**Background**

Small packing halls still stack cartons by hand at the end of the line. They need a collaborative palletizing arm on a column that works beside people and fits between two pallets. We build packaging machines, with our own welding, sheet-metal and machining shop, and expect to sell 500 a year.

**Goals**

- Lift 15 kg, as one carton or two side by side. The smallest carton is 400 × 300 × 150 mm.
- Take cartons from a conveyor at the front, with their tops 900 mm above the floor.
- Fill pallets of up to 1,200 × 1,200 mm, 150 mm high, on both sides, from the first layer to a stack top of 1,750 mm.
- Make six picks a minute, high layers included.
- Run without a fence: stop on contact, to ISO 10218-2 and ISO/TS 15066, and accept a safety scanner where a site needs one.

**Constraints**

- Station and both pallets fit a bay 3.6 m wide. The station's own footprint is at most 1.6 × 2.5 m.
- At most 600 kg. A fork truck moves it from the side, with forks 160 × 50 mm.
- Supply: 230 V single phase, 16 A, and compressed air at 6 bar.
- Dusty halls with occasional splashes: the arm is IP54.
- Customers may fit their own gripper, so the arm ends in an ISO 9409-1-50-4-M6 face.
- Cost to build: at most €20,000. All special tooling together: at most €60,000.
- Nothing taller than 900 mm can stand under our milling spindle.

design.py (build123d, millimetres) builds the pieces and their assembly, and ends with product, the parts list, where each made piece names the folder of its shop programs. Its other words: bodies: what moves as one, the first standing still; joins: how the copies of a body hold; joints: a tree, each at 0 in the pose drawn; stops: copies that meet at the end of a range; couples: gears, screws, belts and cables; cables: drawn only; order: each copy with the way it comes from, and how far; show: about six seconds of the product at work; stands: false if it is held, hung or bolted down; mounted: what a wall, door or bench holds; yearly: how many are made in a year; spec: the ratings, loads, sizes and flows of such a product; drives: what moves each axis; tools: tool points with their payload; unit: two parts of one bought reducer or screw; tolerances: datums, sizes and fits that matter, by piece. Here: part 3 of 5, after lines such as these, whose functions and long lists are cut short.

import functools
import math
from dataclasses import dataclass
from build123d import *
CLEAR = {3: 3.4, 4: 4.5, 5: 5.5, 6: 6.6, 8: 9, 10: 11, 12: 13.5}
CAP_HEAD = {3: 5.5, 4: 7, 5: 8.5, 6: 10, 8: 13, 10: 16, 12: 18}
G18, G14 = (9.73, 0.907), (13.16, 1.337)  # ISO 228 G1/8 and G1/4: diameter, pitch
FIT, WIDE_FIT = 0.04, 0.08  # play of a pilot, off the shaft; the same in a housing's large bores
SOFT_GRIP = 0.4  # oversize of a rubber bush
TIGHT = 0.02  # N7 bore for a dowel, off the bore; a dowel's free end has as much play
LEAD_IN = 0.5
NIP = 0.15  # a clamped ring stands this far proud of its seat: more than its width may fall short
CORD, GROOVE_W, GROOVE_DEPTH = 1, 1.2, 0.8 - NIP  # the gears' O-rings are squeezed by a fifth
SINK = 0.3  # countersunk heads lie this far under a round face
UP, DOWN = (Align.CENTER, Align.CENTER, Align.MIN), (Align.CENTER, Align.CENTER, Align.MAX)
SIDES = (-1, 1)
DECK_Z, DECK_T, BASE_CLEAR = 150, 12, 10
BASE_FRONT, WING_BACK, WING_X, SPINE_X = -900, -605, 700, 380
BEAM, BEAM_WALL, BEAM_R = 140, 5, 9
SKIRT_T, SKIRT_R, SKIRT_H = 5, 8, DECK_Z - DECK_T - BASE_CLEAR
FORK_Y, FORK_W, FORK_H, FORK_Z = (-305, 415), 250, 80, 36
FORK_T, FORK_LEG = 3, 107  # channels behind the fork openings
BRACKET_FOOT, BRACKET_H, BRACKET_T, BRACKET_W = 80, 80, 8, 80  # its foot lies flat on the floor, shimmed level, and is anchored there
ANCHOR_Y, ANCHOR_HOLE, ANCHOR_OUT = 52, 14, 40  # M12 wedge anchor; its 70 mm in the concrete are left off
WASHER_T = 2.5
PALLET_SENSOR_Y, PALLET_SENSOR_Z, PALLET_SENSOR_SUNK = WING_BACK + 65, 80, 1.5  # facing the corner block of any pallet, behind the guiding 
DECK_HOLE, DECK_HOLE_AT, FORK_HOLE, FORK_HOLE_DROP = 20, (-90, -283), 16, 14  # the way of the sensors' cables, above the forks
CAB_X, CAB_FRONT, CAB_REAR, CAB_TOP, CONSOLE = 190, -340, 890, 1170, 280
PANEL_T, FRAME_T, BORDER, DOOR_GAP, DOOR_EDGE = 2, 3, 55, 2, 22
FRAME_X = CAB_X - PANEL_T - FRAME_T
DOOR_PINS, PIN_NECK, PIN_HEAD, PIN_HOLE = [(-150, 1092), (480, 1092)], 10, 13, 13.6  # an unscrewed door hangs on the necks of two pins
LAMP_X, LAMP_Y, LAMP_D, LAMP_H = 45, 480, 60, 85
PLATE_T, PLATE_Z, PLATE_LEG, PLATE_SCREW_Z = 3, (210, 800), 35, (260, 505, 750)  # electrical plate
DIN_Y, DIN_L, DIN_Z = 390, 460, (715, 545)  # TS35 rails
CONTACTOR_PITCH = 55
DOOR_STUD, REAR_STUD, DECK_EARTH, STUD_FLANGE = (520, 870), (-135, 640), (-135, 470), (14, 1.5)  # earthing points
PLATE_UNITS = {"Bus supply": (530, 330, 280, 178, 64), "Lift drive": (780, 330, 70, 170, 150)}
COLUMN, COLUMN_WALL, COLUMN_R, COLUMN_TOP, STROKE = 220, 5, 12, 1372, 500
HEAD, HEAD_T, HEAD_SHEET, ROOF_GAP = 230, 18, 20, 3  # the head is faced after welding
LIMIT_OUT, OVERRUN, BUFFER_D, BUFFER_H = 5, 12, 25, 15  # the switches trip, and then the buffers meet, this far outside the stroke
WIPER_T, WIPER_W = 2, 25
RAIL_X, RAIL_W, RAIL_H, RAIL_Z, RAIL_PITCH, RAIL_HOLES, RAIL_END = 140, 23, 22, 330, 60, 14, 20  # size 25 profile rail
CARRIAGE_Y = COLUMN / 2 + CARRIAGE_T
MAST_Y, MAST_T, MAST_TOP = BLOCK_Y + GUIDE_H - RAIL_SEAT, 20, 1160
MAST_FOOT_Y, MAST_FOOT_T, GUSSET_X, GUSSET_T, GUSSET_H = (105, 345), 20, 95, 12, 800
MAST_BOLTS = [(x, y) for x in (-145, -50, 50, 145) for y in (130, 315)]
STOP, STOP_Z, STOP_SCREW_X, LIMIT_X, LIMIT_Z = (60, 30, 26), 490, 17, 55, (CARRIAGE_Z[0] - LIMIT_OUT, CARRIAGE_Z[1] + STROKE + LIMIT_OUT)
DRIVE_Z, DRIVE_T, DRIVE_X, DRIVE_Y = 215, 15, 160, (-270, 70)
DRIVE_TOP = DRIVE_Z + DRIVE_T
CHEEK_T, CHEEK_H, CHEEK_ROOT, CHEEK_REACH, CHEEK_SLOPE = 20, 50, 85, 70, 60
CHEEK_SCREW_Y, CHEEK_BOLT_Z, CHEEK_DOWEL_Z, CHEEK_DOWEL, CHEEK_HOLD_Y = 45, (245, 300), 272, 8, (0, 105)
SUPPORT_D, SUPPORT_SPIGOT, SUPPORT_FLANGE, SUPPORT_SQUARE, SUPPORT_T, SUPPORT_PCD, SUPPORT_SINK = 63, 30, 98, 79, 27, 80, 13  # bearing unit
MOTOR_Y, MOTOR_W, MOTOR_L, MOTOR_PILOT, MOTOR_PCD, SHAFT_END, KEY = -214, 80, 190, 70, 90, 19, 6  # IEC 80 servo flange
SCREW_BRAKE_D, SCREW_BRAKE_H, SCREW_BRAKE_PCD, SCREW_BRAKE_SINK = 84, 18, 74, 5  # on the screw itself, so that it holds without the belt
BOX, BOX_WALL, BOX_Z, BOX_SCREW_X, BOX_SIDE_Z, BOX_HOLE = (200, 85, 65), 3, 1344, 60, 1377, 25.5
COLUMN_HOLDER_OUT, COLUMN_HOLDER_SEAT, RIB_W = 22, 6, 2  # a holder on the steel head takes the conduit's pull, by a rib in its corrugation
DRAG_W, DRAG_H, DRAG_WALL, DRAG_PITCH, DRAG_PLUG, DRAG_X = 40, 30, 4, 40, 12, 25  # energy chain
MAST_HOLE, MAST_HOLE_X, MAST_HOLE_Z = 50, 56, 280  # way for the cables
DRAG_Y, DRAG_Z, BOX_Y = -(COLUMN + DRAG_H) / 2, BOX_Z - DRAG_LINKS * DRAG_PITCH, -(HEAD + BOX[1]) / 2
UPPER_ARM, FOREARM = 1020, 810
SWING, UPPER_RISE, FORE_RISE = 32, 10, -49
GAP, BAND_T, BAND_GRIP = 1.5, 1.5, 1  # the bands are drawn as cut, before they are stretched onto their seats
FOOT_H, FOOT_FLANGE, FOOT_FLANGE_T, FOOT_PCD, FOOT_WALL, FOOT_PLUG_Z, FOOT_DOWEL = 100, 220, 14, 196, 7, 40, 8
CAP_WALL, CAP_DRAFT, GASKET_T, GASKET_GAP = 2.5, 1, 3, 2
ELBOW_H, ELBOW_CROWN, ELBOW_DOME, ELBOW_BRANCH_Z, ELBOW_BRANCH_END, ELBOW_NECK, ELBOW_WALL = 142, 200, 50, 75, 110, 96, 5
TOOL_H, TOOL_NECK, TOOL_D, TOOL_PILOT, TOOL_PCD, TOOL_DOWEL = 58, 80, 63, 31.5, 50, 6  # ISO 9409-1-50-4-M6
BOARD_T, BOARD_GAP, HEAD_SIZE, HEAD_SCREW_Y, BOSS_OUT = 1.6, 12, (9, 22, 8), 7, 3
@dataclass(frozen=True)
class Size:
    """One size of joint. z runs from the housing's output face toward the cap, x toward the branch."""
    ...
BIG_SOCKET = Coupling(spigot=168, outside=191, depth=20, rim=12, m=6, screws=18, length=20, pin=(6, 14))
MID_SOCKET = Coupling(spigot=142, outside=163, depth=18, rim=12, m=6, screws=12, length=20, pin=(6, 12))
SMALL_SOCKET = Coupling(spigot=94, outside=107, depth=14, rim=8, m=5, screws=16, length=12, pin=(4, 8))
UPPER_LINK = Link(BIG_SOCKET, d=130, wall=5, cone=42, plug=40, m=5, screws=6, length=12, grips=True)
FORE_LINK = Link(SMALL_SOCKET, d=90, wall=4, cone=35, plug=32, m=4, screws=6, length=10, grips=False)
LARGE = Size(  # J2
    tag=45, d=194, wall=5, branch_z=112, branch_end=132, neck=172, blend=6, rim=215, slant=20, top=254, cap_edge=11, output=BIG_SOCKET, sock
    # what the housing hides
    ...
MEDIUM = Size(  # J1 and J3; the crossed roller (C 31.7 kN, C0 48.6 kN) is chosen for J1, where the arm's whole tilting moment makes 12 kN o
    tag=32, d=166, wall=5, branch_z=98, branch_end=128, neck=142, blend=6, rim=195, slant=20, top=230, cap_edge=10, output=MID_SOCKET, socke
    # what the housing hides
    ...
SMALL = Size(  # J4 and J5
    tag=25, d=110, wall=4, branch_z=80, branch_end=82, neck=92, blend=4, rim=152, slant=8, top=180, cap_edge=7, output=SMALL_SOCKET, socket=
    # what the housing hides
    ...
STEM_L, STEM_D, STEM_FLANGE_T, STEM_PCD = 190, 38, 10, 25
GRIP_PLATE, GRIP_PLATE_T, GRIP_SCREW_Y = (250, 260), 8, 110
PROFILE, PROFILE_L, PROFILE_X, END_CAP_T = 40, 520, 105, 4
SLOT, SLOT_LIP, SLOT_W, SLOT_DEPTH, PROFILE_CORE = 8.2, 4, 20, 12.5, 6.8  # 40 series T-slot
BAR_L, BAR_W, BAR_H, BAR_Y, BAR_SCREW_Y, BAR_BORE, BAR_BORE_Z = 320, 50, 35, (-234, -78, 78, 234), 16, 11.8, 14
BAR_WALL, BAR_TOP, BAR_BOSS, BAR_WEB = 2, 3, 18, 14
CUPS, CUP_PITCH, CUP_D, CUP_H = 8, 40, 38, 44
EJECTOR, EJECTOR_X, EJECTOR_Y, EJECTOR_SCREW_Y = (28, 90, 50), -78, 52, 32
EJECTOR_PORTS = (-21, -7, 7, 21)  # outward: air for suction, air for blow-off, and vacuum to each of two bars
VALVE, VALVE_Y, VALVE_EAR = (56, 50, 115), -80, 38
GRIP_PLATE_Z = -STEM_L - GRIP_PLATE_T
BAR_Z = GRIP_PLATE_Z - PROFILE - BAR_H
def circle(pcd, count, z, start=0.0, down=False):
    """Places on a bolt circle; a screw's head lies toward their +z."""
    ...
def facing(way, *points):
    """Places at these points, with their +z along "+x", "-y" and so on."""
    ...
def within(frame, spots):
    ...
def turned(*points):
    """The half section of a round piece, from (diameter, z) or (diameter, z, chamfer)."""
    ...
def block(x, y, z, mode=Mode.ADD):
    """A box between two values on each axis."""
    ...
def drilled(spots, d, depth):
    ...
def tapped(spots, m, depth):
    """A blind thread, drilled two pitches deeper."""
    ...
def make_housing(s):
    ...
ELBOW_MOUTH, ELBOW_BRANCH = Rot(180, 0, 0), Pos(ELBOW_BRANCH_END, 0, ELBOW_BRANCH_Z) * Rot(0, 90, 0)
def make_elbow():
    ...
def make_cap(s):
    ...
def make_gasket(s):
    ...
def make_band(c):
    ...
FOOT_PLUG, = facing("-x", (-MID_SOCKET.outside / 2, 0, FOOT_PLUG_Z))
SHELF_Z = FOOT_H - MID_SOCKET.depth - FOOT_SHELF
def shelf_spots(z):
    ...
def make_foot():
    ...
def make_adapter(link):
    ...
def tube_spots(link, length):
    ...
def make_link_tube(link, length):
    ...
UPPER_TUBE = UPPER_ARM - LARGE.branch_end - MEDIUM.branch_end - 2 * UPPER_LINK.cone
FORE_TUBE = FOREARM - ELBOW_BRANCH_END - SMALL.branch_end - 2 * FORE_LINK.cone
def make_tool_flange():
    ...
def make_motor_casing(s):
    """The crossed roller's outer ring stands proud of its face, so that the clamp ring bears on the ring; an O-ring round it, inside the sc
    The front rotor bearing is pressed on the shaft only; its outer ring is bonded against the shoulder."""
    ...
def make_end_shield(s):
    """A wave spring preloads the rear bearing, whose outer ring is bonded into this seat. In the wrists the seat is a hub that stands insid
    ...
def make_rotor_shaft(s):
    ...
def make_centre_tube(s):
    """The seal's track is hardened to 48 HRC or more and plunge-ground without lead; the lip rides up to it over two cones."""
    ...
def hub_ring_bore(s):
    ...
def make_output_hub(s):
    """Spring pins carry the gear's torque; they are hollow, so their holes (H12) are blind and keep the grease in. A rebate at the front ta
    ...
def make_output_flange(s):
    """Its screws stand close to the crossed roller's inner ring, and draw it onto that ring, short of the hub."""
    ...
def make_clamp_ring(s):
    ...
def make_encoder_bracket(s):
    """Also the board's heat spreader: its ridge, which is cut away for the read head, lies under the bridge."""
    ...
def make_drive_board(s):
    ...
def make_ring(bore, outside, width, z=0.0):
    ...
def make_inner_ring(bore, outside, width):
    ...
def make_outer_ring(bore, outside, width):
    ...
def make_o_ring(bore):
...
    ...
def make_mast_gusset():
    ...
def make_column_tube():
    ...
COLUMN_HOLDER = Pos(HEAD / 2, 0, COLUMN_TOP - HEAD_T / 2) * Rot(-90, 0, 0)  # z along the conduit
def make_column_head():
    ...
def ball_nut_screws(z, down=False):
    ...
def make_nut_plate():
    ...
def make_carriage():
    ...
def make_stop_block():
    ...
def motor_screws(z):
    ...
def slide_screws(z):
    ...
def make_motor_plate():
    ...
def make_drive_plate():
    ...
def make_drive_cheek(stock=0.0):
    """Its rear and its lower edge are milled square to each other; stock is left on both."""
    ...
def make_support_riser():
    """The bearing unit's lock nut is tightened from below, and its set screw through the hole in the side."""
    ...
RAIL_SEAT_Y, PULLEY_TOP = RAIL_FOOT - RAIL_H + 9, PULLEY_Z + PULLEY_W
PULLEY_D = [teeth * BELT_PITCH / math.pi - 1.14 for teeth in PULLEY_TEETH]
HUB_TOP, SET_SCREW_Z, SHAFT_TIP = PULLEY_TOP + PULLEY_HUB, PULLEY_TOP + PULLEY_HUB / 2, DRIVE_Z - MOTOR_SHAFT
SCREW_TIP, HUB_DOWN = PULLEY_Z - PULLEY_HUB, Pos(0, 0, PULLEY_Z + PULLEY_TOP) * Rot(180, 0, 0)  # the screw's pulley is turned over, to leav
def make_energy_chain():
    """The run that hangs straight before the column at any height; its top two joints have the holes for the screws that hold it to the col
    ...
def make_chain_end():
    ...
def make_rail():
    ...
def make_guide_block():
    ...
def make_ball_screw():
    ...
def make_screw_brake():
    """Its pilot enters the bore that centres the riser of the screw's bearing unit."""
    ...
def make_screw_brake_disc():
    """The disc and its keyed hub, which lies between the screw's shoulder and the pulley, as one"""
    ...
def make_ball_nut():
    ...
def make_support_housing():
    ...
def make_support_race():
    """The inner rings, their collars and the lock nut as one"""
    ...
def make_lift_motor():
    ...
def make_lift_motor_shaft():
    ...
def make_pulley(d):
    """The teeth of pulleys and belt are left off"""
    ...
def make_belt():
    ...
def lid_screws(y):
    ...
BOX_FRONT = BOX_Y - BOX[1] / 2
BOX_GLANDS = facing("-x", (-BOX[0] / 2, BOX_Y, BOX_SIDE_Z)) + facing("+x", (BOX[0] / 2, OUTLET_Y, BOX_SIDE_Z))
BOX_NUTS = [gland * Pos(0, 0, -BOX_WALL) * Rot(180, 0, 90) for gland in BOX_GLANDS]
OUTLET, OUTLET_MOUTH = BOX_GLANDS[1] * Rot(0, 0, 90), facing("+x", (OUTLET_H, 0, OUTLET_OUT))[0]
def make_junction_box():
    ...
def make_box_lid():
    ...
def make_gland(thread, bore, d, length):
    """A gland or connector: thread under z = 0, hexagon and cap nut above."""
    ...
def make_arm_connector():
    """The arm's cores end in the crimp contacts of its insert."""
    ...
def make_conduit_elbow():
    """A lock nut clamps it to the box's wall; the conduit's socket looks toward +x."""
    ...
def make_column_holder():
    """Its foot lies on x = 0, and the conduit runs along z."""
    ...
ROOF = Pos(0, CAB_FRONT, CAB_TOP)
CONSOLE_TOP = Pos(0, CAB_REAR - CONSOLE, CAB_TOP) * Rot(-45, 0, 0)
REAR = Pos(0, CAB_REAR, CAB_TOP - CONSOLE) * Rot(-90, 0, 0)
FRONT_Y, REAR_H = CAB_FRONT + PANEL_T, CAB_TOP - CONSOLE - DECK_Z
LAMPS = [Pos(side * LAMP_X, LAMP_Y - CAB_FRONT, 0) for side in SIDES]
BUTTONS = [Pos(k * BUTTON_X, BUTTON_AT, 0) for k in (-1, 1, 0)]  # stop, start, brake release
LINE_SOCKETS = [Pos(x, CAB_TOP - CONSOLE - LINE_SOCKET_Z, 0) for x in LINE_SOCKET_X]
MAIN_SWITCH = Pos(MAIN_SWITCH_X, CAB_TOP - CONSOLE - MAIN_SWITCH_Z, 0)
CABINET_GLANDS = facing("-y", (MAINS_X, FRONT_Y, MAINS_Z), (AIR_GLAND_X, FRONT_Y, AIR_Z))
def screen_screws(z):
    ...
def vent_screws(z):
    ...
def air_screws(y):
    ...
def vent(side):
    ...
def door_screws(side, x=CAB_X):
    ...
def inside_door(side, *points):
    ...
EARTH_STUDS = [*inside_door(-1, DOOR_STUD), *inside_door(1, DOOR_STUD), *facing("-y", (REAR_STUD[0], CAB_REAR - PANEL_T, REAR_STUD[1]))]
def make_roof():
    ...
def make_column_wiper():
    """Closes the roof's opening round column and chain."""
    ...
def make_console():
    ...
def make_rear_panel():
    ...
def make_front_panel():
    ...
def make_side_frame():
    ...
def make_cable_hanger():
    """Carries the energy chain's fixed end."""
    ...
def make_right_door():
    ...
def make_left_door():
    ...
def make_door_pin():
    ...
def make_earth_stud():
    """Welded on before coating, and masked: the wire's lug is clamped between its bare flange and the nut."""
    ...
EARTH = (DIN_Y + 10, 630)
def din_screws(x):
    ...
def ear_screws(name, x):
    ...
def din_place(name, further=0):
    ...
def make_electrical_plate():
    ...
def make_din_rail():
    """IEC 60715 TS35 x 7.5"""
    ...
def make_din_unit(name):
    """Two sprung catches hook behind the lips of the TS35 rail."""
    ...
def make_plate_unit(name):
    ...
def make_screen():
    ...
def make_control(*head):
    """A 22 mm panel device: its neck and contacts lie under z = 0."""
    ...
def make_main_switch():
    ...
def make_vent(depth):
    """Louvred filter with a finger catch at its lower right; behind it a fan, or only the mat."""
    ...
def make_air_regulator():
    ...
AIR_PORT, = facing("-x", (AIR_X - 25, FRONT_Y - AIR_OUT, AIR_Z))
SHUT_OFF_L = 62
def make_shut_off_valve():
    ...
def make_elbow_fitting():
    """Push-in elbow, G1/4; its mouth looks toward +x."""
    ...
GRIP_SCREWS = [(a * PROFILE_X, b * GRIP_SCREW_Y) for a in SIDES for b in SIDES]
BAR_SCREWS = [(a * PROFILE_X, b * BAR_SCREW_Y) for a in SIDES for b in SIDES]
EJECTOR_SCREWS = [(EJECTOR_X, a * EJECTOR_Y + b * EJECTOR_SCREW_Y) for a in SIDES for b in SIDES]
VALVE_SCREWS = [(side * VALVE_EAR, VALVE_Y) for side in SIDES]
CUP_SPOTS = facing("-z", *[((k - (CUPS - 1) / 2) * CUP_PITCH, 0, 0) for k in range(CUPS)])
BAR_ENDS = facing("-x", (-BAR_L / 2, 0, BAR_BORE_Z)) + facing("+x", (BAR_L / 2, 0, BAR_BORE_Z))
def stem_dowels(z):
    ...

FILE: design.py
def make_stem():
    with BuildPart() as stem:
        revolve(turned((0, -STEM_L), (STEM_D, -STEM_L, LEAD_IN), (STEM_D, -STEM_FLANGE_T), (TOOL_D, -STEM_FLANGE_T, LEAD_IN), (TOOL_D, 0, LEAD_IN), (TOOL_PILOT - FIT, 0), (TOOL_PILOT - FIT, 5, LEAD_IN), (0, 5)), Axis.Z)
        drilled(circle(TOOL_PCD, 4, 0, 45), CLEAR[6], STEM_FLANGE_T)
        drilled(circle(TOOL_PCD, 1, 0), TOOL_DOWEL - TIGHT, STEM_FLANGE_T)
        tapped(circle(STEM_PCD, 4, -STEM_L, 45, down=True), 6, 14)
        drilled(stem_dowels(-STEM_L), TOOL_DOWEL - TIGHT, 10)
    return stem.part


def make_gripper_plate():
    with BuildPart() as plate:
        with BuildSketch(Plane.XY.offset(GRIP_PLATE_Z)):
            RectangleRounded(*GRIP_PLATE, 10)
            with Locations((72, 0)):
                RectangleRounded(44, 170, 12, mode=Mode.SUBTRACT)
            with Locations((-5, 78)):
                RectangleRounded(80, 66, 12, mode=Mode.SUBTRACT)
        extrude(amount=GRIP_PLATE_T)
        drilled(circle(STEM_PCD, 4, -STEM_L, 45) + on_deck(GRIP_SCREWS, -STEM_L), CLEAR[6], GRIP_PLATE_T)
        drilled(on_deck(EJECTOR_SCREWS + VALVE_SCREWS, -STEM_L), 4, GRIP_PLATE_T)
        drilled(stem_dowels(GRIP_PLATE_Z), TOOL_DOWEL + TIGHT, GRIP_PLATE_T)
    return plate.part


def profile_section():
    face, root = PROFILE / 2, PROFILE / 2 - SLOT_DEPTH
    half = [(face, SLOT / 2), (face - SLOT_LIP, SLOT / 2), (face - SLOT_LIP, SLOT_W / 2), (root + 4.5, SLOT_W / 2), (root, SLOT_W / 2 - 4.5)]
    with BuildSketch() as section:
        RectangleRounded(PROFILE, PROFILE, 3)
        with PolarLocations(0, 4):
            Polygon(*half, *[(x, -y) for x, y in reversed(half)], align=None, mode=Mode.SUBTRACT)
        with GridLocations(30, 30, 2, 2):
            RectangleRounded(6, 6, 1, mode=Mode.SUBTRACT)
        Circle(PROFILE_CORE / 2, mode=Mode.SUBTRACT)
    return section.sketch


def make_gripper_rail():
    with BuildPart() as rail:
        extrude(profile_section(), PROFILE_L / 2, both=True)
    return rail.part


def bar_section():
    with BuildSketch(Plane.YZ) as section:
        with Locations((0, BAR_H / 2)):
            RectangleRounded(BAR_W, BAR_H, 2)
        with Locations((0, (BAR_H + BAR_WALL - BAR_TOP) / 2)):
            RectangleRounded(BAR_W - 2 * BAR_WALL, BAR_H - BAR_WALL - BAR_TOP, 1, mode=Mode.SUBTRACT)
        for width, height in ((BAR_WEB, BAR_BORE_Z), (BAR_WALL, BAR_H)):
            Rectangle(width, height, align=(Align.CENTER, Align.MIN))
        with Locations((0, BAR_BORE_Z)):
            Circle(BAR_BOSS / 2)
            Circle(BAR_BORE / 2, mode=Mode.SUBTRACT)
    return section.sketch


def make_vacuum_bar():
    with BuildPart() as bar:
        extrude(bar_section(), BAR_L / 2, both=True)
        drilled(BAR_ENDS, G14[0], 11)
        drilled(CUP_SPOTS, G18[0], BAR_BORE_Z)
        drilled(on_deck(BAR_SCREWS, BAR_H), CLEAR[6], BAR_TOP)
        drilled(on_deck(BAR_SCREWS, BAR_WALL), CAP_HEAD[6] + 1, BAR_WALL)
    return bar.part


def make_t_nut():
    """Slot 8, M6; z = 0 is the profile's face."""
    with BuildPart() as nut:
        block((-8, 8), (-8, 8), (-SLOT_LIP - 4, -SLOT_LIP))
        block((-3.9, 3.9), (-8, 8), (-SLOT_LIP, -0.5))
        drilled([Pos()], 6, 10)
    return nut.part


def make_end_cap():
    with BuildPart() as cap:
        with BuildSketch():
            RectangleRounded(PROFILE, PROFILE, 3)
        extrude(amount=END_CAP_T)
        Cylinder((PROFILE_CORE + 0.09) / 2, 10, align=DOWN)
    return cap.part


def make_cup():
    """Bellows cup, open toward +z; its metal G1/8 stem, whose check valve shuts when the cup is off the carton, is drawn open and as one with it"""
    waist, fold = 20, CUP_D - 3
    bellows = [(16, 8), (waist, 12), (fold, 17), (waist, 22), (fold, 28), (waist, 34), (CUP_D, CUP_H - 1)]
    return make_round((5, -7), (G18[0], -7, LEAD_IN), (G18[0], 0), (16, 0), *bellows, (CUP_D, CUP_H), (CUP_D - 4, CUP_H), (waist - 6, 35), (waist - 6, 12), (5, 8))


def make_ejector():
    with BuildPart() as ejector:
        Box(*EJECTOR, align=UP)
        fillet(ejector.edges().filter_by(Axis.Y).group_by(Axis.Z)[-1], 5)
        with Locations(*[(0, y, EJECTOR[2]) for y in EJECTOR_PORTS]):
            Cylinder(6.5, 12, align=UP)
        drilled([Pos(0, side * EJECTOR_SCREW_Y, EJECTOR[2]) for side in SIDES], CLEAR[4], EJECTOR[2])
        drilled([Pos(0, side * EJECTOR_SCREW_Y, EJECTOR[2]) for side in SIDES], 8, 12)
    return ejector.part


def make_valve_block():
    with BuildPart() as valve:
        Box(*VALVE, align=UP)
        fillet(valve.edges().filter_by(Axis.Z), 6)
        Box(2 * VALVE_EAR + 14, 20, 4, align=UP)
        drilled([Pos(side * VALVE_EAR, 0, 4) for side in SIDES], CLEAR[4], 4)
        drilled([Pos(0, 0, VALVE[2])], 25, 11)
    return valve.part


# ================================================================ where everything stands
@dataclass(frozen=True)
class Joint:
    """A joint in the arm: the places of its housing and of its output, and the bodies that carry them"""
    name: str
    size: Size
    number: int  # among the joints of its size
    case: Location
    output: Location
    case_body: str
    output_body: str

    def one(self, piece):
        return f"{piece} {self.size.tag}-{self.number + 1}"

    def many(self, piece, count):
        return names(f"{piece} {self.size.tag}", count, self.number * count)


def names(piece, count, after=0):
    return [f"{piece}-{after + k + 1}" for k in range(count)]


FOOT = Pos(0, 0, COLUMN_TOP)
OUT1 = FOOT * Pos(0, 0, FOOT_H + GAP)
CASE1 = OUT1 * Rot(0, 0, -90 - SWING)
OUT2 = CASE1 * MEDIUM.branch * Pos(0, 0, GAP)
CASE2 = OUT2 * Rot(0, 0, -90 - UPPER_RISE)
CASE3 = CASE2 * Pos(UPPER_ARM, 0, LARGE.branch_z - MEDIUM.branch_z) * Rot(0, 0, 180)
OUT3 = CASE3 * Rot(0, 0, UPPER_RISE - FORE_RISE - 180)
ELBOW = OUT3 * Pos(0, 0, -GAP) * ELBOW_MOUTH
CASE4 = ELBOW * Pos(FOREARM, 0, ELBOW_BRANCH_Z - SMALL.branch_z) * Rot(0, 0, 180)
OUT4 = CASE4 * Rot(0, 0, 90 - FORE_RISE)
CASE5 = OUT4 * Pos(0, 0, -GAP) * SMALL.branch.inverse()
OUT5 = CASE5 * Rot(0, 0, SWING - 90)
TOOL = OUT5 * Pos(0, 0, -GAP)
GRIP = TOOL * Pos(0, 0, -TOOL_H)

J1, J2, J3, J4, J5 = JOINTS = (
    Joint("J1", MEDIUM, 0, CASE1, OUT1, "shoulder", "column"), Joint("J2", LARGE, 0, CASE2, OUT2, "upper arm", "shoulder"), Joint("J3", MEDIUM, 1, CASE3, OUT3, "upper arm", "forearm"),
    Joint("J4", SMALL, 0, CASE4, OUT4, "forearm", "wrist"), Joint("J5", SMALL, 1, CASE5, OUT5, "wrist", "tool"))

# the mouths of the sockets, by size: first those that take a joint's output, then those that take a link
BIG_MOUTHS = [CASE1 * MEDIUM.branch, CASE2 * LARGE.branch, CASE3 * MEDIUM.branch]
MID_MOUTHS = [FOOT * Pos(0, 0, FOOT_H), ELBOW * ELBOW_MOUTH]
SMALL_MOUTHS = [CASE5 * SMALL.branch, TOOL, ELBOW * ELBOW_BRANCH, CASE4 * SMALL.branch]
UPPER_TUBE_AT, FORE_TUBE_AT = BIG_MOUTHS[1] * Pos(0, 0, UPPER_LINK.cone), SMALL_MOUTHS[2] * Pos(0, 0, FORE_LINK.cone)
UPPER_STRAPS = [UPPER_TUBE_AT * Pos(0, 0, z) * Rot(0, 0, turn) for z, turn in ((UPPER_LINK.plug / 2, -120), (UPPER_TUBE - UPPER_LINK.plug / 2, -90))]
FORE_STRAPS = [FORE_TUBE_AT * Pos(0, 0, z) * Rot(0, 0, 90) for z in (FORE_LINK.plug / 2, FORE_TUBE - FORE_LINK.plug / 2)]
BARS = [GRIP * Pos(0, y, BAR_Z) for y in BAR_Y]
GRIP_RAILS = [GRIP * Pos(side * PROFILE_X, 0, GRIP_PLATE_Z - PROFILE / 2) * Rot(90, 0, 0) for side in SIDES]
BAR_FITTINGS = [bar * BAR_ENDS[0] for bar in BARS]
CONDUIT_END = GRIP * Pos(0, VALVE_Y, VALVE[2] - STEM_L)
AIR_INLET = AIR_PORT * Pos(0, 0, SHUT_OFF_L) * Rot(0, 0, 180)
CONTROLS = within(ROOF, LAMPS) + within(CONSOLE_TOP, BUTTONS) + [REAR * MAIN_SWITCH]
PALLET_SENSORS = [facing(way, (side * SPINE_X, PALLET_SENSOR_Y, PALLET_SENSOR_Z))[0] for side, way in zip(SIDES, ("-x", "+x"))]
FORK_CHANNELS = [Pos(0, y, DECK_Z - DECK_T) for y in FORK_Y]
SET_SCREWS = [place * facing("-x", (-SHAFT_END / 2 - 6, 0, SET_SCREW_Z))[0] for place in (Pos(0, MOTOR_Y, 0), HUB_DOWN)]
PLUG, AIR_COUPLING = facing("+y", (150, -1230, 19), (200, -1230, 12))


def cases(s, *spots):
    """These places in the housing of every joint of one size."""
    return [joint.case * spot for joint in JOINTS if joint.size is s for spot in spots or [Pos()]]


def outputs(s, *spots):
    return [joint.output * spot for joint in JOINTS if joint.size is s for spot in spots or [Pos()]]


def sunk(spots):
    return [spot * Pos(0, 0, -SINK) for spot in spots]


def socket_screws(c, *mouths):
    return [spot for mouth in mouths for spot in sunk(within(mouth, c.spots(c.seat, -c.depth / 2)))]


def rotor_bearings(s):
    return cases(s, Pos(0, 0, s.motor_z - s.bearing[2]), Pos(0, 0, s.rear_bearing_z))


def hub_pins(s):
    return outputs(s, *s.pin_spots(s.cup_z - s.pins[4], down=False))


def in_groove(z):
    """An O-ring's middle, between the face at z that closes its groove and the groove's floor."""
    return Pos(0, 0, z + (NIP + GROOVE_DEPTH) / 2)


def tube_mouths(s):
    return outputs(s, *facing("-z", (0, 0, s.tube_ends[0])), Pos(0, 0, s.tube_ends[1]))


def clock_pins(c, mouths):
    return [mouth * c.pin_spot(c.pin_tip) for mouth in mouths]


def lead_holes(s):
    return cases(s, *facing("-z", (0, s.lead[0], s.motor_end)))


def board_post_stud(s):
    return s.bracket_top - s.bracket_z + 6


def halves(straps):
    return [strap * Rot(0, 0, turn) for strap in straps for turn in (0, 180)]


def at(places, piece):
    return [place * piece for place in places]


if __name__ == "__main__":
    assembly = Compound(children=[
        Pos() * make_deck(),  # Deck-1
        Pos() * make_front_beam(),  # Front beam-1
        *at([Pos(side * (SPINE_X - SKIRT_T / 2), 0, 0) for side in SIDES], make_side_skirt()),  # Side skirt
        *at([Pos(0, 0, BASE_CLEAR + SKIRT_H / 2) * Rot(0, turn, 0) for turn in (180, 0)], make_wing_skirt()),  # Wing skirt
        Pos() * make_rear_skirt(),  # Rear skirt-1
        *at(FORK_CHANNELS, make_fork_channel()),  # Fork channel
        FORK_CHANNELS[0] * FORK_HOLE_AT * make_grommet(FORK_HOLE, FORK_T),  # Channel grommet-1
        *at(BRACKETS, make_floor_bracket()),  # Floor bracket
        *at([bolt for bracket in BRACKETS for bolt in within(bracket, bracket_bolts(BRACKET_T))], cap_screw(10, 25)),  # Bracket bolt
        *at([bolt * Rot(180, 0, 0) for bracket, wall in zip(BRACKETS, 2 * [BEAM_WALL] + 2 * [SKIRT_T]) for bolt in within(bracket, bracket_bolts(-wall))], make_weld_nut()),  # Weld nut
        Pos(*DECK_HOLE_AT, DECK_Z) * make_grommet(DECK_HOLE, DECK_T),  # Deck grommet-1
        *at(anchors(0), make_round((0, 0), (12, 0), (12, ANCHOR_OUT, 1), (0, ANCHOR_OUT))),  # Floor anchor
        *at(anchors(BRACKET_T), make_round((13, 0), (24, 0), (24, WASHER_T), (13, WASHER_T))),  # Anchor washer
        *at(anchors(BRACKET_T + WASHER_T), make_nut(12, 18, 10.8)),  # Anchor nut
        *at([sensor * Pos(0, 0, -PALLET_SENSOR_SUNK) for sensor in PALLET_SENSORS], make_round((0, -55), (16, -55), (16, -40), (18, -40), (18, 0, LEAD_IN), (0, 0))),  # Pallet sensor
        *at([sensor * Pos(0, 0, -SKIRT_T) * Rot(180, 0, 0) for sensor in PALLET_SENSORS], make_nut(18, 24, 4)),  # Pallet sensor nut
        Pos() * make_mast_foot(),  # Mast foot-1
        Pos() * make_mast_plate(),  # Mast plate-1
        facing("-y", (-MAST_HOLE_X, MAST_Y, MAST_HOLE_Z))[0] * make_grommet(MAST_HOLE, MAST_T),  # Mast grommet-1
        *at([Pos(side * GUSSET_X, 0, 0) for side in SIDES], make_mast_gusset()),  # Mast gusset
        *at(on_deck(MAST_BOLTS, MAST_Z), cap_screw(12, 35)),  # Mast bolt
        *at([Pos(side * RAIL_X, RAIL_FOOT, RAIL_Z) for side in SIDES], make_rail()),  # Guide rail
        *at(rail_screws(RAIL_SEAT_Y), cap_screw(6, 25)),  # Rail screw
        *at(BLOCKS, make_guide_block()),  # Guide block
        *at(block_screws(COLUMN / 2), cap_screw(6, 25)),  # Block screw
        *at(STOPS, make_stop_block()),  # Stop block
        *at(stop_screws(STOPS, STOP[2] - 9), cap_screw(8, 30)),  # Stop screw
        *at([stop * BUFFER_SEAT for stop in STOPS[:2]], make_round((0, -10), (6, -10, LEAD_IN), (6, 0), (BUFFER_D, 0), (BUFFER_D, BUFFER_H, 1), (0, BUFFER_H))),  # Lift buffer
        *at(facing("+y", *[(LIMIT_X, CARRIAGE_Y + 3, z) for z in LIMIT_Z]), make_round((0, 0), (12, 0, LEAD_IN), (12, 68), (10, 68), (10, 75), (0, 75))),  # Limit switch
        *at(facing("+y", *[(LIMIT_X, MAST_BACK, z) for z in LIMIT_Z]), make_nut(12, 18, 6)),  # Limit switch nut
        Pos() * make_column_tube(),  # Column tube-1
        Pos() * make_column_head(),  # Column head-1
        Pos() * make_nut_plate(),  # Nut plate-1
        Pos() * make_carriage(),  # Carriage-1
        Pos() * make_energy_chain(),  # Energy chain-1
        *at(drag_screws(-COLUMN / 2 - DRAG_WALL) + hanger_screws(DRAG_WALL), button_screw(5, 10)),  # Chain screw
        *at(drag_screws(DRAG_Y - DRAG_H / 2), make_round((0, -DRAG_WALL), (DRAG_PLUG + SOFT_GRIP, -DRAG_WALL, 0.3), (DRAG_PLUG + SOFT_GRIP, 0), (DRAG_PLUG + 5, 0), (DRAG_PLUG + 5, 1), (0, 1))),  # Chain plug
        Pos() * make_ball_screw(),  # Ball screw-1
        Pos() * make_ball_nut(),  # Ball nut-1
        *at(ball_nut_screws(NUT_Z - 14, down=True), cap_screw(8, 25)),  # Ball nut screw
        Pos() * make_drive_plate(),  # Drive plate-1
        Pos() * make_motor_plate(),  # Motor plate-1
        *at(slide_screws(DRIVE_TOP), make_round((8.4, 0), (23, 0), (23, 4), (8.4, 4))),  # Slide washer
        *at(slide_screws(DRIVE_TOP + 4), cap_screw(8, 30)),  # Slide screw
        *at(CHEEKS, make_drive_cheek()),  # Drive cheek
        *at(on_cheeks(cheek_dowel("+y", RAIL_FOOT - 12)), make_dowel(CHEEK_DOWEL, 20)),  # Cheek dowel
        *at(on_cheeks(cheek_bolts(MAST_BACK)), cap_screw(10, 35)),  # Cheek bolt
        *at(on_cheeks(cheek_screws(DRIVE_TOP + CHEEK_H)), cap_screw(10, 65)),  # Drive plate screw

        Pos() * make_support_riser(),  # Support riser-1
        Pos() * make_support_housing(),  # Support housing-1
        Pos() * make_support_race(),  # Support race-1
        *at(support_screws(SUPPORT_TOP - SUPPORT_SINK), cap_screw(8, 65)),  # Support screw
        Pos() * make_screw_brake(),  # Screw brake-1
        Pos() * make_screw_brake_disc(),  # Screw brake disc-1
        *at(screw_brake_screws(DRIVE_Z - SCREW_BRAKE_H + SCREW_BRAKE_SINK), cap_screw(4, 20)),  # Screw brake screw
        Pos(0, MOTOR_Y, 0) * make_lift_motor(),  # Lift motor-1
        Pos(0, MOTOR_Y, 0) * make_lift_motor_shaft(),  # Lift motor shaft-1
        *at(motor_screws(DRIVE_Z + 8), cap_screw(6, 16)),  # Lift motor screw
        Pos(0, MOTOR_Y, 0) * make_pulley(PULLEY_D[0]),  # Motor pulley-1
        HUB_DOWN * make_pulley(PULLEY_D[1]),  # Screw pulley-1
        *at(SET_SCREWS, make_screw("ISO4026", 5, 6)),  # Pulley set screw
        Pos() * make_belt(),  # Lift belt-1
        Pos() * make_junction_box(),  # Junction box-1
        Pos() * make_box_lid(),  # Junction box lid-1
        *at(box_screws(-HEAD / 2 - BOX_WALL), cap_screw(6, 12)),  # Box screw
        *at(lid_screws(BOX_FRONT), button_screw(4, 12)),  # Lid screw
        BOX_GLANDS[0] * make_gland(25, 19, 38, 24),  # Conduit gland-1
        OUTLET * make_conduit_elbow(),  # Conduit elbow-1
        *at(BOX_NUTS, make_nut(25, 32, 5)),  # Conduit nut
        COLUMN_HOLDER * make_column_holder(),  # Column holder-1
        COLUMN_HOLDER * column_holder_screw(COLUMN_HOLDER_SEAT)[0] * sunk_screw(6, 16),  # Column holder screw-1
        *at([Pos(side * (FRAME_X + FRAME_T / 2), 0, 0) for side in SIDES], make_side_frame()),  # Side frame
        Pos() * make_front_panel(),  # Front panel-1
        Pos() * make_cable_hanger(),  # Cable hanger-1
        Pos() * make_chain_end(),  # Chain end-1
        Pos(0, 0, CAB_TOP - PANEL_T - WIPER_T) * make_column_wiper(),  # Column wiper-1
        ROOF * make_roof(),  # Roof-1
        CONSOLE_TOP * make_console(),  # Console-1
        REAR * make_rear_panel(),  # Rear panel-1
        *at(on_deck(CAB_FEET, DECK_Z + PANEL_T), cap_screw(8, 16)),  # Cabinet screw
        Pos() * make_left_door(),  # Left door-1
        Pos() * make_right_door(),  # Right door-1
        *at(door_screws(-1) + door_screws(1), button_screw(5, 8)),  # Door screw
        *at(inside_door(-1, *DOOR_PINS) + inside_door(1, *DOOR_PINS), make_door_pin()),  # Door pin
        vent(-1) * make_vent(60),  # Filter fan-1
        vent(1) * Rot(0, 0, 180) * make_vent(20),  # Exit filter-1
        *at([spot for side in SIDES for spot in within(vent(side), vent_screws(-PANEL_T))], button_screw(4, 6)),  # Vent screw
        CONSOLE_TOP * make_screen(),  # Touch screen-1
        *at(within(CONSOLE_TOP, screen_screws(-PANEL_T)), button_screw(4, 8)),  # Screen screw
        *at(CONTROLS[:2], make_control((LAMP_D - 4, 0), (LAMP_D - 4, 18), (LAMP_D, 20), (LAMP_D, LAMP_H - 12), (LAMP_D - 8, LAMP_H - 3), (LAMP_D - 24, LAMP_H), (0, LAMP_H))),  # Signal lamp
        CONTROLS[2] * make_control((30, 0), (30, 10), (22, 10), (22, 20), (40, 20), (40, 32, 5), (0, 32)),  # Stop button-1
        CONTROLS[3] * make_control((30, 0), (30, 10, 1), (22, 10), (22, 12), (0, 12)),  # Start button-1
        CONTROLS[4] * make_control((30, 0), (30, 16, 1), (24, 16), (24, 10), (0, 10)),  # Release button-1
        CONTROLS[5] * make_main_switch(),  # Main switch-1
        *at(within(REAR, LINE_SOCKETS), make_gland(16, 9, 22, 18)),  # Line socket
        *at([REAR * spot * Pos(0, 0, -PANEL_T) * Rot(180, 0, 0) for spot in LINE_SOCKETS], make_nut(16, 20, 4)),  # Line socket nut
        *at([control * Pos(0, 0, -PANEL_T) * Rot(180, 0, 0) for control in CONTROLS], make_nut(22, 27, 6)),  # Panel nut
        *at(CABINET_GLANDS, make_gland(20, 13, 27, 26)),  # Cable gland
        *at([gland * Pos(0, 0, -PANEL_T) * Rot(180, 0, 0) for gland in CABINET_GLANDS], make_nut(20, 26, 5)),  # Gland nut
        *at([spot * Rot(180, 0, 0) for spot in air_screws(FRONT_Y + PANEL_T)], make_round((5, -0.9), (6.4, -0.9), (6.4, 0), (8.7, 0), (8.7, 2), (5, 2))),  # Clinch nut
        Pos() * make_air_regulator(),  # Air regulator-1
        *at(air_screws(FRONT_Y - 3), button_screw(5, 10)),  # Regulator screw
        AIR_PORT * make_shut_off_valve(),  # Shut-off valve-1
        AIR_INLET * make_elbow_fitting(),  # Air inlet-1
        PLUG * make_round((0, 0), (38, 0, 2), (38, 35), (18, 60), (14, 80), (0, 80)),  # Mains plug-1
        AIR_COUPLING * make_round((7, 0), (24, 0, 1), (24, 40), (16, 44), (16, 62), (7, 62)),  # Air coupling-1
        Pos() * make_electrical_plate(),  # Electrical plate-1
        *at(plate_screws(MAST_BACK + PLATE_T), cap_screw(6, 16)),  # Plate screw
        *at(plate_screws(CAB_REAR), button_screw(5, 8)),  # Rear screw
        *at([Pos(0, DIN_Y, z) for z in DIN_Z], make_din_rail()),  # DIN rail
        *at(din_screws(-1), button_screw(5, 6)),  # DIN rail screw
        din_place("Terminal block") * make_din_unit("Terminal block"),  # Terminal block-1
        din_place("Circuit breaker") * make_din_unit("Circuit breaker"),  # Circuit breaker-1
        din_place("Mains filter") * make_din_unit("Mains filter"),  # Mains filter-1
        din_place("Logic supply") * make_din_unit("Logic supply"),  # Logic supply-1
        din_place("Safety relay") * make_din_unit("Safety relay"),  # Safety relay-1
        din_place("Controller") * make_din_unit("Controller"),  # Controller-1
        din_place("Brake chopper") * make_din_unit("Brake chopper"),  # Brake chopper-1
        din_place("Fuse block") * make_din_unit("Fuse block"),  # Fuse block-1
        *at([din_place("Contactor", k * CONTACTOR_PITCH) for k in range(2)], make_din_unit("Contactor")),  # Contactor
        Pos() * make_plate_unit("Bus supply"),  # Bus supply-1
        Pos() * make_plate_unit("Lift drive"),  # Lift drive-1
        *at([spot for name in PLATE_UNITS for spot in ear_screws(name, -2)], button_screw(5, 8)),  # Unit screw
        *at(facing("-x", (0, *EARTH)) + on_deck([DECK_EARTH]), cap_screw(5, 8)),  # Earth screw
        *at(EARTH_STUDS, make_earth_stud()),  # Earth stud
        *at([stud * Pos(0, 0, STUD_FLANGE[1]) for stud in EARTH_STUDS], make_nut(6, 10, 5.2)),  # Earth nut
        FOOT * make_foot(),  # Foot-1
        *at(within(FOOT, circle(FOOT_PCD, 8, FOOT_FLANGE_T, 22.5)), cap_screw(12, 30)),  # Foot screw
        *at(within(FOOT, circle(FOOT_PCD, 2, -12, 45)), make_dowel(FOOT_DOWEL, 24)),  # Foot dowel
        *at(within(FOOT, shelf_spots(SHELF_Z)), cap_screw(6, 25)),  # Shelf screw
        FOOT * FOOT_PLUG * make_arm_connector(),  # Arm connector-1
        *at(cases(LARGE), make_housing(LARGE)),  # Housing 45
        *at(cases(LARGE), make_motor_casing(LARGE)),  # Motor casing 45
        *at(cases(LARGE), make_stator(LARGE)),  # Stator 45
        *at(cases(LARGE), make_rotor_shaft(LARGE)),  # Rotor shaft 45
        *at(cases(LARGE), make_rotor(LARGE)),  # Rotor 45
        *at(cases(LARGE), make_end_shield(LARGE)),  # End shield 45
        *at(cases(LARGE), make_wave_spring(LARGE)),  # Wave spring 45
        *at(lead_holes(LARGE), make_lead_bush(LARGE)),  # Lead bush 45
        *at(cases(LARGE), make_brake(LARGE)),  # Brake 45
        *at(cases(LARGE), make_brake_disc(LARGE)),  # Brake disc 45
        *at(cases(LARGE), make_motor_encoder_ring(LARGE)),  # Motor encoder ring 45
        *at(cases(LARGE), make_encoder_bracket(LARGE)),  # Encoder bracket 45
        *at(cases(LARGE), make_circular_spline(LARGE)),  # Circular spline 45
        *at(cases(LARGE), make_wave_generator(LARGE)),  # Wave generator 45
        *at(cases(LARGE), make_clamp_ring(LARGE)),  # Clamp ring 45
        *at(cases(LARGE), make_cap(LARGE)),  # Cap 45
        *at(outputs(LARGE), make_flexspline(LARGE)),  # Flexspline 45
        *at(outputs(LARGE), make_centre_tube(LARGE)),  # Centre tube 45
        *at(tube_mouths(LARGE), make_cable_bush(LARGE)),  # Cable bush 45
        *at(outputs(LARGE), make_output_hub(LARGE)),  # Output hub 45
        *at(hub_pins(LARGE), make_spring_pin(*LARGE.pins[:2])),  # Hub pin 45
        *at(outputs(LARGE, in_groove(LARGE.hub_z - NIP)), make_o_ring(hub_ring_bore(LARGE))),  # Hub O-ring 45
        *at(cases(LARGE, in_groove(LARGE.roller_z)), make_o_ring(LARGE.roller[1])),  # Casing O-ring 45
        *at(outputs(LARGE), make_output_flange(LARGE)),  # Output flange 45
        *at(outputs(LARGE), make_output_encoder_ring(LARGE)),  # Output encoder ring 45
        *at(cases(LARGE), make_roller_outer(LARGE)),  # Crossed roller outer 45
        *at(outputs(LARGE), make_roller_inner(LARGE)),  # Crossed roller inner 45
        *at(rotor_bearings(LARGE), make_outer_ring(*LARGE.bearing)),  # Rotor bearing outer 45
        *at(rotor_bearings(LARGE), make_inner_ring(*LARGE.bearing)),  # Rotor bearing inner 45
        *at(cases(LARGE, Pos(0, 0, LARGE.bracket_z + 1)), make_outer_ring(*LARGE.tube_bearing)),  # Tube bearing outer 45
        *at(cases(LARGE, Pos(0, 0, LARGE.bracket_z + 1)), make_inner_ring(*LARGE.tube_bearing)),  # Tube bearing inner 45
        *at(cases(LARGE), make_ring(*LARGE.shaft_seal, LARGE.web_z)),  # Shaft seal 45
        *at(cases(LARGE), make_ring(*LARGE.tube_seal, tube_seal_z(LARGE))),  # Tube seal 45
        *at(cases(LARGE), make_ring(*LARGE.seal)),  # Output seal 45
        *at(cases(LARGE, Pos(0, 0, LARGE.board_z)), make_drive_board(LARGE)),  # Drive board 45
        *at(cases(LARGE), make_thermal_pad(LARGE)),  # Thermal pad 45
        *at(cases(LARGE, LARGE.rim_plane().location), make_gasket(LARGE)),  # Cap gasket 45
        *at(cases(LARGE, Pos(LARGE.head_x, 0, LARGE.bracket_z - HEAD_SIZE[2])), make_encoder_head(3)),  # Motor encoder head 45
        *at(cases(LARGE, Pos(LARGE.head_x, 0, LARGE.bracket_top)), make_encoder_head(CLEAR[3])),  # Output encoder head 45
        *at(cases(LARGE, *LARGE.post_spots(LARGE.brake_z)), make_standoff(LARGE.m, LARGE.bracket_z - LARGE.brake_z, LARGE.heat_post_stud, LARGE.heat_post)),  # Bracket post 45
        *at(cases(LARGE, *LARGE.post_spots(LARGE.bracket_top)), make_standoff(LARGE.m, BOARD_GAP, board_post_stud(LARGE))),  # Board post 45
        *at(cases(LARGE, *LARGE.post_spots(LARGE.board_z + BOARD_T)), make_standoff(LARGE.m, LARGE.post, 8)),  # Cap post 45
        *at(cases(LARGE, *LARGE.shield_spots(LARGE.brake_z)), cap_screw(LARGE.m, LARGE.shield_screw)),  # Shield screw 45
        *at(cases(LARGE, *LARGE.brake_spots(LARGE.brake_z + LARGE.brake[3] - 2 * LARGE.m)), cap_screw(LARGE.m, LARGE.brake[3])),  # Brake screw 45
        *at(cases(LARGE, *LARGE.head_spots(LARGE.bracket_top + HEAD_SIZE[2])), cap_screw(3, 20)),  # Encoder screw 45
        *at(cases(LARGE, *LARGE.spline_spots(LARGE.web_z - LARGE.spline[1])), cap_screw(*LARGE.spline[3:])),  # Spline screw 45
        *at(cases(LARGE, *LARGE.clamp_spots(LARGE.clamp[0] - LARGE.clamp[1])), cap_screw(LARGE.clamp[3], LARGE.clamp[5])),  # Clamp screw 45
        *at(outputs(LARGE, *LARGE.boss_spots(LARGE.hub_z)), cap_screw(*LARGE.boss[4:])),  # Hub screw 45
        *at(outputs(LARGE, *LARGE.flange_spots(LARGE.hub_z - LARGE.flange_web)), cap_screw(*LARGE.flange[1:])),  # Flange screw 45
        *at(cases(LARGE, *LARGE.post_spots(LARGE.post_top + CAP_WALL)), button_screw(LARGE.m, 8)),  # Cap screw 45
        *at(cases(MEDIUM), make_housing(MEDIUM)),  # Housing 32
        *at(cases(MEDIUM), make_motor_casing(MEDIUM)),  # Motor casing 32
        *at(cases(MEDIUM), make_stator(MEDIUM)),  # Stator 32
        *at(cases(MEDIUM), make_rotor_shaft(MEDIUM)),  # Rotor shaft 32
        *at(cases(MEDIUM), make_rotor(MEDIUM)),  # Rotor 32
        *at(cases(MEDIUM), make_end_shield(MEDIUM)),  # End shield 32
        *at(cases(MEDIUM), make_wave_spring(MEDIUM)),  # Wave spring 32
        *at(lead_holes(MEDIUM), make_lead_bush(MEDIUM)),  # Lead bush 32
        *at(cases(MEDIUM), make_brake(MEDIUM)),  # Brake 32
        *at(cases(MEDIUM), make_brake_disc(MEDIUM)),  # Brake disc 32
        *at(cases(MEDIUM), make_motor_encoder_ring(MEDIUM)),  # Motor encoder ring 32
        *at(cases(MEDIUM), make_encoder_bracket(MEDIUM)),  # Encoder bracket 32
        *at(cases(MEDIUM), make_circular_spline(MEDIUM)),  # Circular spline 32
        *at(cases(MEDIUM), make_wave_generator(MEDIUM)),  # Wave generator 32
        *at(cases(MEDIUM), make_clamp_ring(MEDIUM)),  # Clamp ring 32
        *at(cases(MEDIUM), make_cap(MEDIUM)),  # Cap 32
        *at(outputs(MEDIUM), make_flexspline(MEDIUM)),  # Flexspline 32
        *at(outputs(MEDIUM), make_centre_tube(MEDIUM)),  # Centre tube 32
        *at(tube_mouths(MEDIUM), make_cable_bush(MEDIUM)),  # Cable bush 32
        *at(outputs(MEDIUM), make_output_hub(MEDIUM)),  # Output hub 32
        *at(hub_pins(MEDIUM), make_spring_pin(*MEDIUM.pins[:2])),  # Hub pin 32
        *at(outputs(MEDIUM, in_groove(MEDIUM.hub_z - NIP)), make_o_ring(hub_ring_bore(MEDIUM))),  # Hub O-ring 32
        *at(cases(MEDIUM, in_groove(MEDIUM.roller_z)), make_o_ring(MEDIUM.roller[1])),  # Casing O-ring 32
        *at(outputs(MEDIUM), make_output_flange(MEDIUM)),  # Output flange 32
        *at(outputs(MEDIUM), make_output_encoder_ring(MEDIUM)),  # Output encoder ring 32
        *at(cases(MEDIUM), make_roller_outer(MEDIUM)),  # Crossed roller outer 32
        *at(outputs(MEDIUM), make_roller_inner(MEDIUM)),  # Crossed roller inner 32
        *at(rotor_bearings(MEDIUM), make_outer_ring(*MEDIUM.bearing)),  # Rotor bearing outer 32
        *at(rotor_bearings(MEDIUM), make_inner_ring(*MEDIUM.bearing)),  # Rotor bearing inner 32
        *at(cases(MEDIUM, Pos(0, 0, MEDIUM.bracket_z + 1)), make_outer_ring(*MEDIUM.tube_bearing)),  # Tube bearing outer 32
        *at(cases(MEDIUM, Pos(0, 0, MEDIUM.bracket_z + 1)), make_inner_ring(*MEDIUM.tube_bearing)),  # Tube bearing inner 32
        *at(cases(MEDIUM), make_ring(*MEDIUM.shaft_seal, MEDIUM.web_z)),  # Shaft seal 32
        *at(cases(MEDIUM), make_ring(*MEDIUM.tube_seal, tube_seal_z(MEDIUM))),  # Tube seal 32
        *at(cases(MEDIUM), make_ring(*MEDIUM.seal)),  # Output seal 32
        *at(cases(MEDIUM, Pos(0, 0, MEDIUM.board_z)), make_drive_board(MEDIUM)),  # Drive board 32
        *at(cases(MEDIUM), make_thermal_pad(MEDIUM)),  # Thermal pad 32
        *at(cases(MEDIUM, MEDIUM.rim_plane().location), make_gasket(MEDIUM)),  # Cap gasket 32
        *at(cases(MEDIUM, Pos(MEDIUM.head_x, 0, MEDIUM.bracket_z - HEAD_SIZE[2])), make_encoder_head(3)),  # Motor encoder head 32
        *at(cases(MEDIUM, Pos(MEDIUM.head_x, 0, MEDIUM.bracket_top)), make_encoder_head(CLEAR[3])),  # Output encoder head 32
        *at(cases(MEDIUM, *MEDIUM.post_spots(MEDIUM.brake_z)), make_standoff(MEDIUM.m, MEDIUM.bracket_z - MEDIUM.brake_z, MEDIUM.heat_post_stud, MEDIUM.heat_post)),  # Bracket post 32
        *at(cases(MEDIUM, *MEDIUM.post_spots(MEDIUM.bracket_top)), make_standoff(MEDIUM.m, BOARD_GAP, board_post_stud(MEDIUM))),  # Board post 32
        *at(cases(MEDIUM, *MEDIUM.post_spots(MEDIUM.board_z + BOARD_T)), make_standoff(MEDIUM.m, MEDIUM.post, 8)),  # Cap post 32
        *at(cases(MEDIUM, *MEDIUM.shield_spots(MEDIUM.brake_z)), cap_screw(MEDIUM.m, MEDIUM.shield_screw)),  # Shield screw 32
        *at(cases(MEDIUM, *MEDIUM.brake_spots(MEDIUM.brake_z + MEDIUM.brake[3] - 2 * MEDIUM.m)), cap_screw(MEDIUM.m, MEDIUM.brake[3])),  # Brake screw 32
        *at(cases(MEDIUM, *MEDIUM.head_spots(MEDIUM.bracket_top + HEAD_SIZE[2])), cap_screw(3, 20)),  # Encoder screw 32
        *at(cases(MEDIUM, *MEDIUM.spline_spots(MEDIUM.web_z - MEDIUM.spline[1])), cap_screw(*MEDIUM.spline[3:])),  # Spline screw 32
        *at(cases(MEDIUM, *MEDIUM.clamp_spots(MEDIUM.clamp[0] - MEDIUM.clamp[1])), cap_screw(MEDIUM.clamp[3], MEDIUM.clamp[5])),  # Clamp screw 32
        *at(outputs(MEDIUM, *MEDIUM.boss_spots(MEDIUM.hub_z)), cap_screw(*MEDIUM.boss[4:])),  # Hub screw 32
        *at(outputs(MEDIUM, *MEDIUM.flange_spots(MEDIUM.hub_z - MEDIUM.flange_web)), cap_screw(*MEDIUM.flange[1:])),  # Flange screw 32
        *at(cases(MEDIUM, *MEDIUM.post_spots(MEDIUM.post_top + CAP_WALL)), button_screw(MEDIUM.m, 8)),  # Cap screw 32
        *at(cases(SMALL), make_housing(SMALL)),  # Housing 25
        *at(cases(SMALL), make_motor_casing(SMALL)),  # Motor casing 25
        *at(cases(SMALL), make_stator(SMALL)),  # Stator 25
        *at(cases(SMALL), make_rotor_shaft(SMALL)),  # Rotor shaft 25
        *at(cases(SMALL), make_rotor(SMALL)),  # Rotor 25
        *at(cases(SMALL), make_end_shield(SMALL)),  # End shield 25
        *at(cases(SMALL), make_wave_spring(SMALL)),  # Wave spring 25
        *at(lead_holes(SMALL), make_lead_bush(SMALL)),  # Lead bush 25
        *at(cases(SMALL), make_brake(SMALL)),  # Brake 25
        *at(cases(SMALL), make_brake_disc(SMALL)),  # Brake disc 25
        *at(cases(SMALL), make_motor_encoder_ring(SMALL)),  # Motor encoder ring 25
        *at(cases(SMALL), make_encoder_bracket(SMALL)),  # Encoder bracket 25
        *at(cases(SMALL), make_circular_spline(SMALL)),  # Circular spline 25
        *at(cases(SMALL), make_wave_generator(SMALL)),  # Wave generator 25
        *at(cases(SMALL), make_clamp_ring(SMALL)),  # Clamp ring 25
        *at(cases(SMALL), make_cap(SMALL)),  # Cap 25
        *at(outputs(SMALL), make_flexspline(SMALL)),  # Flexspline 25
        *at(outputs(SMALL), make_centre_tube(SMALL)),  # Centre tube 25
        *at(tube_mouths(SMALL), make_cable_bush(SMALL)),  # Cable bush 25
        *at(outputs(SMALL), make_output_hub(SMALL)),  # Output hub 25
        *at(hub_pins(SMALL), make_spring_pin(*SMALL.pins[:2])),  # Hub pin 25
        *at(outputs(SMALL, in_groove(SMALL.hub_z - NIP)), make_o_ring(hub_ring_bore(SMALL))),  # Hub O-ring 25
        *at(cases(SMALL, in_groove(SMALL.roller_z)), make_o_ring(SMALL.roller[1])),  # Casing O-ring 25
        *at(outputs(SMALL), make_output_flange(SMALL)),  # Output flange 25
        *at(outputs(SMALL), make_output_encoder_ring(SMALL)),  # Output encoder ring 25
        *at(cases(SMALL), make_roller_outer(SMALL)),  # Crossed roller outer 25
        *at(outputs(SMALL), make_roller_inner(SMALL)),  # Crossed roller inner 25
        *at(rotor_bearings(SMALL), make_outer_ring(*SMALL.bearing)),  # Rotor bearing outer 25
        *at(rotor_bearings(SMALL), make_inner_ring(*SMALL.bearing)),  # Rotor bearing inner 25
        *at(cases(SMALL, Pos(0, 0, SMALL.bracket_z + 1)), make_outer_ring(*SMALL.tube_bearing)),  # Tube bearing outer 25
        *at(cases(SMALL, Pos(0, 0, SMALL.bracket_z + 1)), make_inner_ring(*SMALL.tube_bearing)),  # Tube bearing inner 25
        *at(cases(SMALL), make_ring(*SMALL.shaft_seal, SMALL.web_z)),  # Shaft seal 25
        *at(cases(SMALL), make_ring(*SMALL.tube_seal, tube_seal_z(SMALL))),  # Tube seal 25
        *at(cases(SMALL), make_ring(*SMALL.seal)),  # Output seal 25
        *at(cases(SMALL, Pos(0, 0, SMALL.board_z)), make_drive_board(SMALL)),  # Drive board 25
        *at(cases(SMALL), make_thermal_pad(SMALL)),  # Thermal pad 25
        *at(cases(SMALL, SMALL.rim_plane().location), make_gasket(SMALL)),  # Cap gasket 25
        *at(cases(SMALL, Pos(SMALL.head_x, 0, SMALL.bracket_z - HEAD_SIZE[2])), make_encoder_head(3)),  # Motor encoder head 25
        *at(cases(SMALL, Pos(SMALL.head_x, 0, SMALL.bracket_top)), make_encoder_head(CLEAR[3])),  # Output encoder head 25
        *at(cases(SMALL, *SMALL.post_spots(SMALL.brake_z)), make_standoff(SMALL.m, SMALL.bracket_z - SMALL.brake_z, SMALL.heat_post_stud, SMALL.heat_post)),  # Bracket post 25
        *at(cases(SMALL, *SMALL.post_spots(SMALL.bracket_top)), make_standoff(SMALL.m, BOARD_GAP, board_post_stud(SMALL))),  # Board post 25
        *at(cases(SMALL, *SMALL.post_spots(SMALL.board_z + BOARD_T)), make_standoff(SMALL.m, SMALL.post, 8)),  # Cap post 25
        *at(cases(SMALL, *SMALL.shield_spots(SMALL.brake_z)), cap_screw(SMALL.m, SMALL.shield_screw)),  # Shield screw 25
        *at(cases(SMALL, *SMALL.brake_spots(SMALL.brake_z + SMALL.brake[3] - 2 * SMALL.m)), cap_screw(SMALL.m, SMALL.brake[3])),  # Brake screw 25
        *at(cases(SMALL, *SMALL.head_spots(SMALL.bracket_top + HEAD_SIZE[2])), cap_screw(3, 20)),  # Encoder screw 25
        *at(cases(SMALL, *SMALL.spline_spots(SMALL.web_z - SMALL.spline[1])), cap_screw(*SMALL.spline[3:])),  # Spline screw 25
        *at(cases(SMALL, *SMALL.clamp_spots(SMALL.clamp[0] - SMALL.clamp[1])), cap_screw(SMALL.clamp[3], SMALL.clamp[5])),  # Clamp screw 25
        *at(outputs(SMALL, *SMALL.boss_spots(SMALL.hub_z)), cap_screw(*SMALL.boss[4:])),  # Hub screw 25
        *at(outputs(SMALL, *SMALL.flange_spots(SMALL.hub_z - SMALL.flange_web)), cap_screw(*SMALL.flange[1:])),  # Flange screw 25
        *at(cases(SMALL, *SMALL.post_spots(SMALL.post_top + CAP_WALL)), button_screw(SMALL.m, 8)),  # Cap screw 25
        *at(socket_screws(BIG_SOCKET, *BIG_MOUTHS), sunk_screw(BIG_SOCKET.m, BIG_SOCKET.length)),  # Big socket screw
        *at(clock_pins(BIG_SOCKET, BIG_MOUTHS), make_dowel(*BIG_SOCKET.pin)),  # Big socket pin
        *at(BIG_MOUTHS, make_band(BIG_SOCKET)),  # Big band
        *at(socket_screws(MID_SOCKET, MID_MOUTHS[1]), sunk_screw(MID_SOCKET.m, MID_SOCKET.length)),  # Mid socket screw
        *at(clock_pins(MID_SOCKET, MID_MOUTHS), make_dowel(*MID_SOCKET.pin)),  # Mid socket pin
        *at(MID_MOUTHS, make_band(MID_SOCKET)),  # Mid band
        *at(socket_screws(SMALL_SOCKET, *SMALL_MOUTHS), sunk_screw(SMALL_SOCKET.m, SMALL_SOCKET.length)),  # Small socket screw
        *at(clock_pins(SMALL_SOCKET, SMALL_MOUTHS), make_dowel(*SMALL_SOCKET.pin)),  # Small socket pin
        *at(SMALL_MOUTHS, make_band(SMALL_SOCKET)),  # Small band
        ELBOW * make_elbow(),  # Elbow-1
        *at(BIG_MOUTHS[1:], make_adapter(UPPER_LINK)),  # Upper arm adapter
        UPPER_TUBE_AT * make_link_tube(UPPER_LINK, UPPER_TUBE),  # Upper arm tube-1
        *at(sunk(within(UPPER_TUBE_AT, tube_spots(UPPER_LINK, UPPER_TUBE))), sunk_screw(UPPER_LINK.m, UPPER_LINK.length)),  # Upper arm screw

        *at(halves(UPPER_STRAPS), make_strap(UPPER_LINK)),  # Upper arm strap
        *at([half * strap_screw(UPPER_LINK, 1)[0] for half in halves(UPPER_STRAPS)], cap_screw(4, 12)),  # Upper arm strap screw
        *at(UPPER_STRAPS, make_conduit_holder(UPPER_LINK)),  # Upper arm holder
        *at([strap * holder_screw(UPPER_LINK)[0] for strap in UPPER_STRAPS], sunk_screw(4, 10)),  # Upper arm holder screw
        *at(SMALL_MOUTHS[2:], make_adapter(FORE_LINK)),  # Forearm adapter
        FORE_TUBE_AT * make_link_tube(FORE_LINK, FORE_TUBE),  # Forearm tube-1
        *at(sunk(within(FORE_TUBE_AT, tube_spots(FORE_LINK, FORE_TUBE))), sunk_screw(FORE_LINK.m, FORE_LINK.length)),  # Forearm screw
        *at(halves(FORE_STRAPS), make_strap(FORE_LINK)),  # Forearm strap
        *at([half * strap_screw(FORE_LINK, 1)[0] for half in halves(FORE_STRAPS)], cap_screw(4, 12)),  # Forearm strap screw
        *at(FORE_STRAPS, make_conduit_holder(FORE_LINK)),  # Forearm holder
        *at([strap * holder_screw(FORE_LINK)[0] for strap in FORE_STRAPS], sunk_screw(4, 10)),  # Forearm holder screw
        TOOL * make_tool_flange(),  # Tool flange-1
        GRIP * make_stem(),  # Gripper stem-1
        *at(within(GRIP, [Pos(TOOL_PCD / 2, 0, -8), *stem_dowels(8 - STEM_L)]), make_dowel(TOOL_DOWEL, 16)),  # Tool dowel
        *at(within(GRIP, circle(TOOL_PCD, 4, -STEM_FLANGE_T, 45, down=True) + circle(STEM_PCD, 4, GRIP_PLATE_Z, 45, down=True)), cap_screw(6, 20)),  # Stem screw
        GRIP * make_gripper_plate(),  # Gripper plate-1
        *at(GRIP_RAILS, make_gripper_rail()),  # Gripper rail
        *at([rail * Rot(turn, 0, 0) * Pos(0, 0, PROFILE_L / 2) for turn in (0, 180) for rail in GRIP_RAILS], make_end_cap()),  # Rail end cap
        *at(within(GRIP, on_deck(GRIP_SCREWS, -STEM_L)), cap_screw(6, 16)),  # Gripper plate screw
        *at(within(GRIP, on_deck(GRIP_SCREWS, GRIP_PLATE_Z)) + [bar * spot * Rot(180, 0, 0) for bar in BARS for spot in on_deck(BAR_SCREWS, BAR_H)], make_t_nut()),  # T-nut
        *at(BARS, make_vacuum_bar()),  # Vacuum bar
        *at([bar * spot * Rot(180, 0, 0) for bar in BARS for spot in on_deck(BAR_SCREWS, BAR_H - BAR_TOP)], cap_screw(6, 12)),  # Bar screw
        *at([bar * spot for bar in BARS for spot in CUP_SPOTS], make_cup()),  # Suction cup
        *at(BAR_FITTINGS, make_elbow_fitting()),  # Bar fitting
        *at([bar * BAR_ENDS[1] for bar in BARS], make_round((0, -8), (G14[0], -8, LEAD_IN), (G14[0], 0), (18, 0), (18, 4, 1), (0, 4))),  # Bar plug
        *at([GRIP * Pos(EJECTOR_X, side * EJECTOR_Y, -STEM_L) for side in SIDES], make_ejector()),  # Ejector
        *at(within(GRIP, on_deck(EJECTOR_SCREWS, EJECTOR[2] - 12 - STEM_L)), cap_screw(4, 45)),  # Ejector screw
        GRIP * Pos(0, VALVE_Y, -STEM_L) * make_valve_block(),  # Valve block-1
        *at(within(GRIP, on_deck(VALVE_SCREWS, 4 - STEM_L)), cap_screw(4, 12)),  # Valve screw
        CONDUIT_END * make_gland(25, 19, 48, 62),  # Conduit end-1
    ])


# ================================================================ cables and hoses
BLACK, GREY, ORANGE, GREEN, PALE, EARTHING = "black rubber", "grey plastic", "orange plastic", "green plastic", "#e8e8e0 plastic", "#b5c42a plastic"


def on(body, *points, frame=Pos()):
    return [(body, (frame * Pos(*point)).position) for point in points]


def station(body, point, way):
    return [body, [round(v, 2) for v in point], [round(v, 4) for v in way.normalized()]]
